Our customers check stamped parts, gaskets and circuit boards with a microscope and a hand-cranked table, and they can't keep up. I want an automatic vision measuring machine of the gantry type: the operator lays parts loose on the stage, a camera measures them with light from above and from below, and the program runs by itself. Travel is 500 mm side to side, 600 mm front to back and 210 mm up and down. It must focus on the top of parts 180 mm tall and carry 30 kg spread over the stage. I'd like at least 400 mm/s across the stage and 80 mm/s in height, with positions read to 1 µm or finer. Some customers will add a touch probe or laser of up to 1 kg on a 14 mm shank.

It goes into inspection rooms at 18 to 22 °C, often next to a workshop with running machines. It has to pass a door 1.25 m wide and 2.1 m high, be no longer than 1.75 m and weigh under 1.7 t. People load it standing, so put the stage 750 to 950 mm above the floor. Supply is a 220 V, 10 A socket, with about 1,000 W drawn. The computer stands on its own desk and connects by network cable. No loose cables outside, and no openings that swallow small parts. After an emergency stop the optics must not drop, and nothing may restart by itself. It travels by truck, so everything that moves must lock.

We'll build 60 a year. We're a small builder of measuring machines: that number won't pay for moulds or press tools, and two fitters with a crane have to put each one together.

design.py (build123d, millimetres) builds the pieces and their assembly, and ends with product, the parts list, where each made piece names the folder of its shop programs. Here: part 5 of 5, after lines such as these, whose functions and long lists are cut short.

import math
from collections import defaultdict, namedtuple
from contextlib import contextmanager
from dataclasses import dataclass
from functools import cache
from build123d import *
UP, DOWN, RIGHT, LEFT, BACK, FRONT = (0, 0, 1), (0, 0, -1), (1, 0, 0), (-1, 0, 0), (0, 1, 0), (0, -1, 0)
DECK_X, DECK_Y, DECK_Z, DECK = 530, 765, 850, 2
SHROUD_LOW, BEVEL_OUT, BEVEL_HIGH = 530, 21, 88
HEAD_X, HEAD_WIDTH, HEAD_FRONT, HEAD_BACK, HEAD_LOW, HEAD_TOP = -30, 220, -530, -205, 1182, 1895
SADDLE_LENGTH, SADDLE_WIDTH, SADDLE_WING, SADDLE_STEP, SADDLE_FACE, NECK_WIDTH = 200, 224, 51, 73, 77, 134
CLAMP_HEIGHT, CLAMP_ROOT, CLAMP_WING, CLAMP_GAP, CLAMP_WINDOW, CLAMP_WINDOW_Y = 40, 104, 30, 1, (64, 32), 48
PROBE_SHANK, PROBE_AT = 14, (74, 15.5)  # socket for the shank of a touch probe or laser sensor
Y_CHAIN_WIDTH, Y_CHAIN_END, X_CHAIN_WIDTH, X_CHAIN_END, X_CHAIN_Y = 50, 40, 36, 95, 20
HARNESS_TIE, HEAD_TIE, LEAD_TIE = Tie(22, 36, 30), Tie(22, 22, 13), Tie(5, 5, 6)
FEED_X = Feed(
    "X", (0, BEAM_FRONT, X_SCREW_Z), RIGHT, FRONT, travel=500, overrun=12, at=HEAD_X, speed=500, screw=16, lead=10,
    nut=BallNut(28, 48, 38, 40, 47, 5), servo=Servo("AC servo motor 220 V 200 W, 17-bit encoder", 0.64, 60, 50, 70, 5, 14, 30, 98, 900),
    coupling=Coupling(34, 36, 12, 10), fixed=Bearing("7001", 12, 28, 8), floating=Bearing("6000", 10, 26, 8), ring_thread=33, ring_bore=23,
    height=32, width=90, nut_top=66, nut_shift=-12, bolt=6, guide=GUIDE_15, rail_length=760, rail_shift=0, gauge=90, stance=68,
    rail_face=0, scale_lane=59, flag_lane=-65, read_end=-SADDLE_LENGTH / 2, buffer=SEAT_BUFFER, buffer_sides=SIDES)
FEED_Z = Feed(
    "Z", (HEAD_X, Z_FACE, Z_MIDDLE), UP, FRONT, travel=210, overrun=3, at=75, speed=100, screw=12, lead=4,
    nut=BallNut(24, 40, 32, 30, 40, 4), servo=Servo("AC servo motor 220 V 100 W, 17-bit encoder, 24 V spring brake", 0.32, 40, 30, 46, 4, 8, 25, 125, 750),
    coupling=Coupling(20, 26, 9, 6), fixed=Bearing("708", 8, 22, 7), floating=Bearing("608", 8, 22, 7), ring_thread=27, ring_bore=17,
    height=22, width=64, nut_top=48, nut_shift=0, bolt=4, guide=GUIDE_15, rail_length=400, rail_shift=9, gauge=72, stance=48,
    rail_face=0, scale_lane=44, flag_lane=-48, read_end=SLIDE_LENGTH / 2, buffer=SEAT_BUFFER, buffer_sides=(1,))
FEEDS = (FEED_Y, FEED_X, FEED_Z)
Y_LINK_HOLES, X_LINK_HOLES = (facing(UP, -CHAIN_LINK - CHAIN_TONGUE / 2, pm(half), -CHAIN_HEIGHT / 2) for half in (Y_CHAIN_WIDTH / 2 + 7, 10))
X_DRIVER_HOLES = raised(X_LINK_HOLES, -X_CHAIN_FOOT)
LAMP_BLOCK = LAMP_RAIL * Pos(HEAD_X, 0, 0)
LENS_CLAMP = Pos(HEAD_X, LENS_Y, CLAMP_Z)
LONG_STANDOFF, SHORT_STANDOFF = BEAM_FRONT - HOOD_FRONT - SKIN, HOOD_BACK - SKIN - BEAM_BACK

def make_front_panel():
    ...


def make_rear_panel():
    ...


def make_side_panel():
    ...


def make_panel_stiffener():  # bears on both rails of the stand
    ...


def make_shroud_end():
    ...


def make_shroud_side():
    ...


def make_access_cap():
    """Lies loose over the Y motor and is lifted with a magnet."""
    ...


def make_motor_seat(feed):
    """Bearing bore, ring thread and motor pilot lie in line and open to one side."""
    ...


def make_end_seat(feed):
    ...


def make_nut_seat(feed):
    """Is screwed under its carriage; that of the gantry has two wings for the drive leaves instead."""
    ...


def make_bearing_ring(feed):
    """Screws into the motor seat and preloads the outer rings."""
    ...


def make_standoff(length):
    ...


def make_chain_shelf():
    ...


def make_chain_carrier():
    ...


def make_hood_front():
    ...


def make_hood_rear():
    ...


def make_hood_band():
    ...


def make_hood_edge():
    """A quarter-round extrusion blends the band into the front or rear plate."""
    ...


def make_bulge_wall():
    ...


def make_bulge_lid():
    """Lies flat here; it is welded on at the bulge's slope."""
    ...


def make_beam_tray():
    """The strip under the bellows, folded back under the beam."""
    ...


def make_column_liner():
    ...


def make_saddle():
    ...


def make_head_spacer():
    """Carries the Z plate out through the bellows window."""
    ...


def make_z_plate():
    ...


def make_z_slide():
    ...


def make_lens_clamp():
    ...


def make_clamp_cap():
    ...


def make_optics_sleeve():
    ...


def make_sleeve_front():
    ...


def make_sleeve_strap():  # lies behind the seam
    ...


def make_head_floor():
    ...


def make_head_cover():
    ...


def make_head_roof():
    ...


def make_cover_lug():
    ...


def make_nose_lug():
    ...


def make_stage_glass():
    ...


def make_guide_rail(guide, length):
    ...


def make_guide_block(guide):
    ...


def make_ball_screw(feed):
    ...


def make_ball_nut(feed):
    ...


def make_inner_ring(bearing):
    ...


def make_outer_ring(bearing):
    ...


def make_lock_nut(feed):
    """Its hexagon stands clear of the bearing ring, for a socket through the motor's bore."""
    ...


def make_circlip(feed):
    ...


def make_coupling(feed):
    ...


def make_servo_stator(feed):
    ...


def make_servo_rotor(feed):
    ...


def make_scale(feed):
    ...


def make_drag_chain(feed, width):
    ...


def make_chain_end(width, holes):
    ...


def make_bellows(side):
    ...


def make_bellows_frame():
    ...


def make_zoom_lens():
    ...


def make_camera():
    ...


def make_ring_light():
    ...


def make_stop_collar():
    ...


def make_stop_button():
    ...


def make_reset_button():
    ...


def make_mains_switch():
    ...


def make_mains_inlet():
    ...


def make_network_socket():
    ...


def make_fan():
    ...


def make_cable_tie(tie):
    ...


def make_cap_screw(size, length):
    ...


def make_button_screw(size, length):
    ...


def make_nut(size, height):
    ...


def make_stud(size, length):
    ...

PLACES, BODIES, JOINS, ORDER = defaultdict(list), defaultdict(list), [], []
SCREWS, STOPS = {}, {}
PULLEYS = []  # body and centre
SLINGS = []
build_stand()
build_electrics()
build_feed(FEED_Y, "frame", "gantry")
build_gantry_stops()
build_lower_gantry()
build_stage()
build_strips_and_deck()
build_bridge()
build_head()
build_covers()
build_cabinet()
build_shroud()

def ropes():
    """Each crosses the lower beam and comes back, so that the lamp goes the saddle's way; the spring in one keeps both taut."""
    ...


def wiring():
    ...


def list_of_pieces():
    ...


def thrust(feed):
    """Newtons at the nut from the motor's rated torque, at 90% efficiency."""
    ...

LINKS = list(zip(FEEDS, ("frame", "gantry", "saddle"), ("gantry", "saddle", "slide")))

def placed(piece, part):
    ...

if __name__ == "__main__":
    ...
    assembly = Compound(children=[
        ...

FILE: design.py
        *placed("X ball nut", make_ball_nut(FEED_X)),  # X ball nut
        *placed("X nut seat", make_nut_seat(FEED_X)),  # X nut seat
        *placed("Bearing 6000 inner", make_inner_ring(FEED_X.floating)),  # Bearing 6000 inner
        *placed("Bearing 6000 outer", make_outer_ring(FEED_X.floating)),  # Bearing 6000 outer
        *placed("X circlip", make_circlip(FEED_X)),  # X circlip
        *placed("X lock nut", make_lock_nut(FEED_X)),  # X lock nut
        *placed("X coupling", make_coupling(FEED_X)),  # X coupling
        *placed("X motor rotor", make_servo_rotor(FEED_X)),  # X motor rotor
        *placed("X motor stator", make_servo_stator(FEED_X)),  # X motor stator
        *placed("X end seat", make_end_seat(FEED_X)),  # X end seat
        *placed("Saddle", make_saddle()),  # Saddle
        *placed("Long standoff", make_standoff(LONG_STANDOFF)),  # Long standoff
        *placed("Short standoff", make_standoff(SHORT_STANDOFF)),  # Short standoff
        *placed("Bellows standoff", make_standoff(SADDLE_FACE)),  # Bellows standoff
        *placed("Chain shelf", make_chain_shelf()),  # Chain shelf
        *placed("X chain end", make_chain_end(X_CHAIN_WIDTH, X_LINK_HOLES)),  # X chain end
        *placed("Chain carrier", make_chain_carrier()),  # Chain carrier
        *placed("X chain driver", make_chain_end(X_CHAIN_WIDTH, X_DRIVER_HOLES)),  # X chain driver
        *placed("X drag chain", make_drag_chain(FEED_X, X_CHAIN_WIDTH)),  # X drag chain
        *placed("Bellows frame", make_bellows_frame()),  # Bellows frame
        *placed("Left bellows", make_bellows(-1)),  # Left bellows
        *placed("Right bellows", make_bellows(1)),  # Right bellows
        *placed("Beam tray", make_beam_tray()),  # Beam tray
        *placed("Column liner", make_column_liner()),  # Column liner
        *placed("Nut M4", make_nut(4, 3.2)),  # Nut M4
        *placed("Head spacer", make_head_spacer()),  # Head spacer
        *placed("Z plate", make_z_plate()),  # Z plate
        *placed("Cap screw M8x100", make_cap_screw(8, 100)),  # Cap screw M8x100
        *placed("Head tie", make_cable_tie(HEAD_TIE)),  # Head tie
        *placed("Z rail", make_guide_rail(FEED_Z.guide, FEED_Z.rail_length)),  # Z rail
        *placed("Z block", make_guide_block(FEED_Z.guide)),  # Z block
        *placed("Z scale", make_scale(FEED_Z)),  # Z scale
        *placed("Z motor seat", make_motor_seat(FEED_Z)),  # Z motor seat
        *placed("Bearing 708 inner", make_inner_ring(FEED_Z.fixed)),  # Bearing 708 inner
        *placed("Bearing 708 outer", make_outer_ring(FEED_Z.fixed)),  # Bearing 708 outer
        *placed("Z bearing ring", make_bearing_ring(FEED_Z)),  # Z bearing ring
        *placed("Z ball screw", make_ball_screw(FEED_Z)),  # Z ball screw
        *placed("Z ball nut", make_ball_nut(FEED_Z)),  # Z ball nut
        *placed("Z nut seat", make_nut_seat(FEED_Z)),  # Z nut seat
        *placed("Bearing 608 inner", make_inner_ring(FEED_Z.floating)),  # Bearing 608 inner
        *placed("Bearing 608 outer", make_outer_ring(FEED_Z.floating)),  # Bearing 608 outer
        *placed("Z circlip", make_circlip(FEED_Z)),  # Z circlip
        *placed("Z lock nut", make_lock_nut(FEED_Z)),  # Z lock nut
        *placed("Z coupling", make_coupling(FEED_Z)),  # Z coupling
        *placed("Z motor rotor", make_servo_rotor(FEED_Z)),  # Z motor rotor
        *placed("Z motor stator", make_servo_stator(FEED_Z)),  # Z motor stator
        *placed("Cap screw M4x16", make_cap_screw(4, 16)),  # Cap screw M4x16
        *placed("Z end seat", make_end_seat(FEED_Z)),  # Z end seat
        *placed("Cap screw M4x25", make_cap_screw(4, 25)),  # Cap screw M4x25
        *placed("Z slide", make_z_slide()),  # Z slide
        *placed("Lens clamp", make_lens_clamp()),  # Lens clamp
        *placed("Zoom lens", make_zoom_lens()),  # Zoom lens
        *placed("Clamp cap", make_clamp_cap()),  # Clamp cap
        *placed("Camera", make_camera()),  # Camera
        *placed("Ring light", make_ring_light()),  # Ring light
        *placed("Set screw M4x8", make_stud(4, 8)),  # Set screw M4x8
        *placed("Optics sleeve", make_optics_sleeve()),  # Optics sleeve
        *placed("Cap screw M6x60", make_cap_screw(6, 60)),  # Cap screw M6x60
        *placed("Sleeve front", make_sleeve_front()),  # Sleeve front
        *placed("Sleeve strap", make_sleeve_strap()),  # Sleeve strap
        *placed("Hood band", make_hood_band()),  # Hood band
        *placed("Hood edge", make_hood_edge()),  # Hood edge
        *placed("Hood front", make_hood_front()),  # Hood front
        *placed("Bulge wall", make_bulge_wall()),  # Bulge wall
        *placed("Bulge lid", make_bulge_lid()),  # Bulge lid
        *placed("Hood rear", make_hood_rear()),  # Hood rear
        *placed("Head cover", make_head_cover()),  # Head cover
        *placed("Nose lug", make_nose_lug()),  # Nose lug
        *placed("Cover lug", make_cover_lug()),  # Cover lug
        *placed("Head roof", make_head_roof()),  # Head roof
        *placed("Head floor", make_head_floor()),  # Head floor
        *placed("Stage glass", make_stage_glass()),  # Stage glass
        *placed("Access cap", make_access_cap()),  # Access cap
        *placed("Front panel", make_front_panel()),  # Front panel
        *placed("Panel stiffener", make_panel_stiffener()),  # Panel stiffener
        *placed("Stop collar", make_stop_collar()),  # Stop collar
        *placed("Stop button", make_stop_button()),  # Stop button
        *placed("Panel nut", make_nut(22, 5)),  # Panel nut
        *placed("Mains switch", make_mains_switch()),  # Mains switch
        *placed("Rear panel", make_rear_panel()),  # Rear panel
        *placed("Network socket", make_network_socket()),  # Network socket
        *placed("Reset button", make_reset_button()),  # Reset button
        *placed("Fan", make_fan()),  # Fan
        *placed("Mains inlet", make_mains_inlet()),  # Mains inlet
        *placed("Side panel", make_side_panel()),  # Side panel
        *placed("Button screw M6x10", make_button_screw(6, 10)),  # Button screw M6x10
        *placed("Shroud end", make_shroud_end()),  # Shroud end
        *placed("Button screw M5x8", make_button_screw(5, 8)),  # Button screw M5x8
        *placed("Shroud side", make_shroud_side()),  # Shroud side
    ])

    product = {
        "name": "Gantry vision measuring machine",
        "yearly": 60,
        "pieces": list_of_pieces(),
        "bodies": BODIES,
        "joins": JOINS,  # the maker of the strips and bellows bonds them to their end pieces
        "joints": [
            *[{"name": feed.name, "type": "slide", "on": bed, "moves": carriage, "at": (feed.carriage * Pos(0, 0, feed.height)).position,
               "axis": feed.along, "range": feed.span} for feed, bed, carriage in LINKS],
            *[{"name": f"{feed.name} screw", "type": "hinge", "on": bed, "moves": f"{feed.name} screw",
               "at": (feed.place * feed.on_axis(feed.reach)).position, "axis": feed.along} for feed, bed, _ in LINKS],
            {"name": "lamp", "type": "slide", "on": "gantry", "moves": "lamp", "at": LAMP_BLOCK.position, "axis": RIGHT, "range": FEED_X.span},
            *[{"name": body, "type": "hinge", "on": "gantry", "moves": body, "at": centre, "axis": BACK} for body, centre in PULLEYS],
        ],
        "stops": [{"joint": feed.name, "at": feed.span[end], "between": STOPS[feed.name, end]} for feed in FEEDS for end in range(2)],
        "couples": [
            *[{"follows": f"{feed.name} screw", "drive": feed.name, "ratio": -360 / feed.lead,
               "between": [f"{feed.name} ball screw-1", f"{feed.name} ball nut-1"], "unit": True} for feed in FEEDS],
            {"follows": "lamp", "drive": "X", "ratio": 1, "cable": True},
        ],
        "drives": [{"joint": feed.name, "by": [f"{feed.name} motor stator-1", f"{feed.name} motor rotor-1"], "rated": thrust(feed),
                    "peak": 3 * thrust(feed), "speed": feed.speed, "brake": feed is FEED_Z} for feed in FEEDS],
        "tools": [{"on": "Lens clamp-1", "at": (LENS_CLAMP * Pos(*PROBE_AT, -CLAMP_HEIGHT / 2)).position, "payload_kg": 1}],  # the socket for an optional probe
        "slings": SLINGS,
        # Rails
        #   220 V 10 A: inlet, breaker, mains switch, filter, terminal block; from there the contactor and both supplies
        #   PE: inlet to the earth block; from there a wire each to plate, stand, deck, the four cabinet and four shroud panels,
        #       hood, beam tray and head cover, and by the terminal block to drives and motors
        #   220 V switched, 5 A: contactor to the three servo drives
        #   24 V 4 A: motion controller, safety relay, contactor coil, Z brake, limit sensors, fan
        #   12 V 4 A: light board and camera;  5 V 1 A and 12 V 0.5 A from the motion controller: read heads and zoom
        # Loads
        #   Y motor (8.4 A peak) and encoder: Y drive, up the rear bore of the granite
        #   X motor (4.8 A peak) and encoder: X drive, Y chain, left column, along the back of the beam
        #   Z motor (3 A peak) with brake cores, and encoder: Z drive, both chains, head spacer
        #   read heads and pairs of limit sensors: inputs of the motion controller, a cable for each head and each pair
        #   zoom motor: motion controller;  camera: 12 V supply and the rear network socket;  fan: 24 V supply
        #   ring light (40 zones, 44 cores) and backlight (8 strings, 10 cores): constant currents from the light board
        #   stop button: safety relay. At once it gives the three drives their quick stop and tells the controller. As soon as the slide
        #       stands, the Z drive drops its brake output while its motor holds on. 0.5 s after the button the relay cuts all drives: it opens
        #       their STO inputs, takes the 24 V off the Z brake and drops the contactor. It closes again only by the reset button,
        #       and only if the contactor's mirror contact has closed
        "cables": ropes() + wiring(),
        "order": ORDER,
        "show": [
            {"move": {"X": -170, "Y": -50, "Z": -170}, "seconds": 1.8},
            {"light": True, "seconds": 0.4},
            {"move": {"X": 230}, "seconds": 1},
            {"move": {"Y": 420}, "seconds": 1.2},
            {"move": {"X": -170}, "seconds": 1},
            {"move": {"X": 0, "Y": 0, "Z": 0}, "seconds": 1.8},
        ],
        "carries": [{"on": ["Stage glass-1"], "newtons": 300}],
        "spec": {
            "grams": 1400000,
            "size": [2 * (DECK_X + BEVEL_OUT), 2 * (DECK_Y + BEVEL_OUT), HEAD_TOP],
            "volts": 220,
            "watts": 1000,
        },
    }
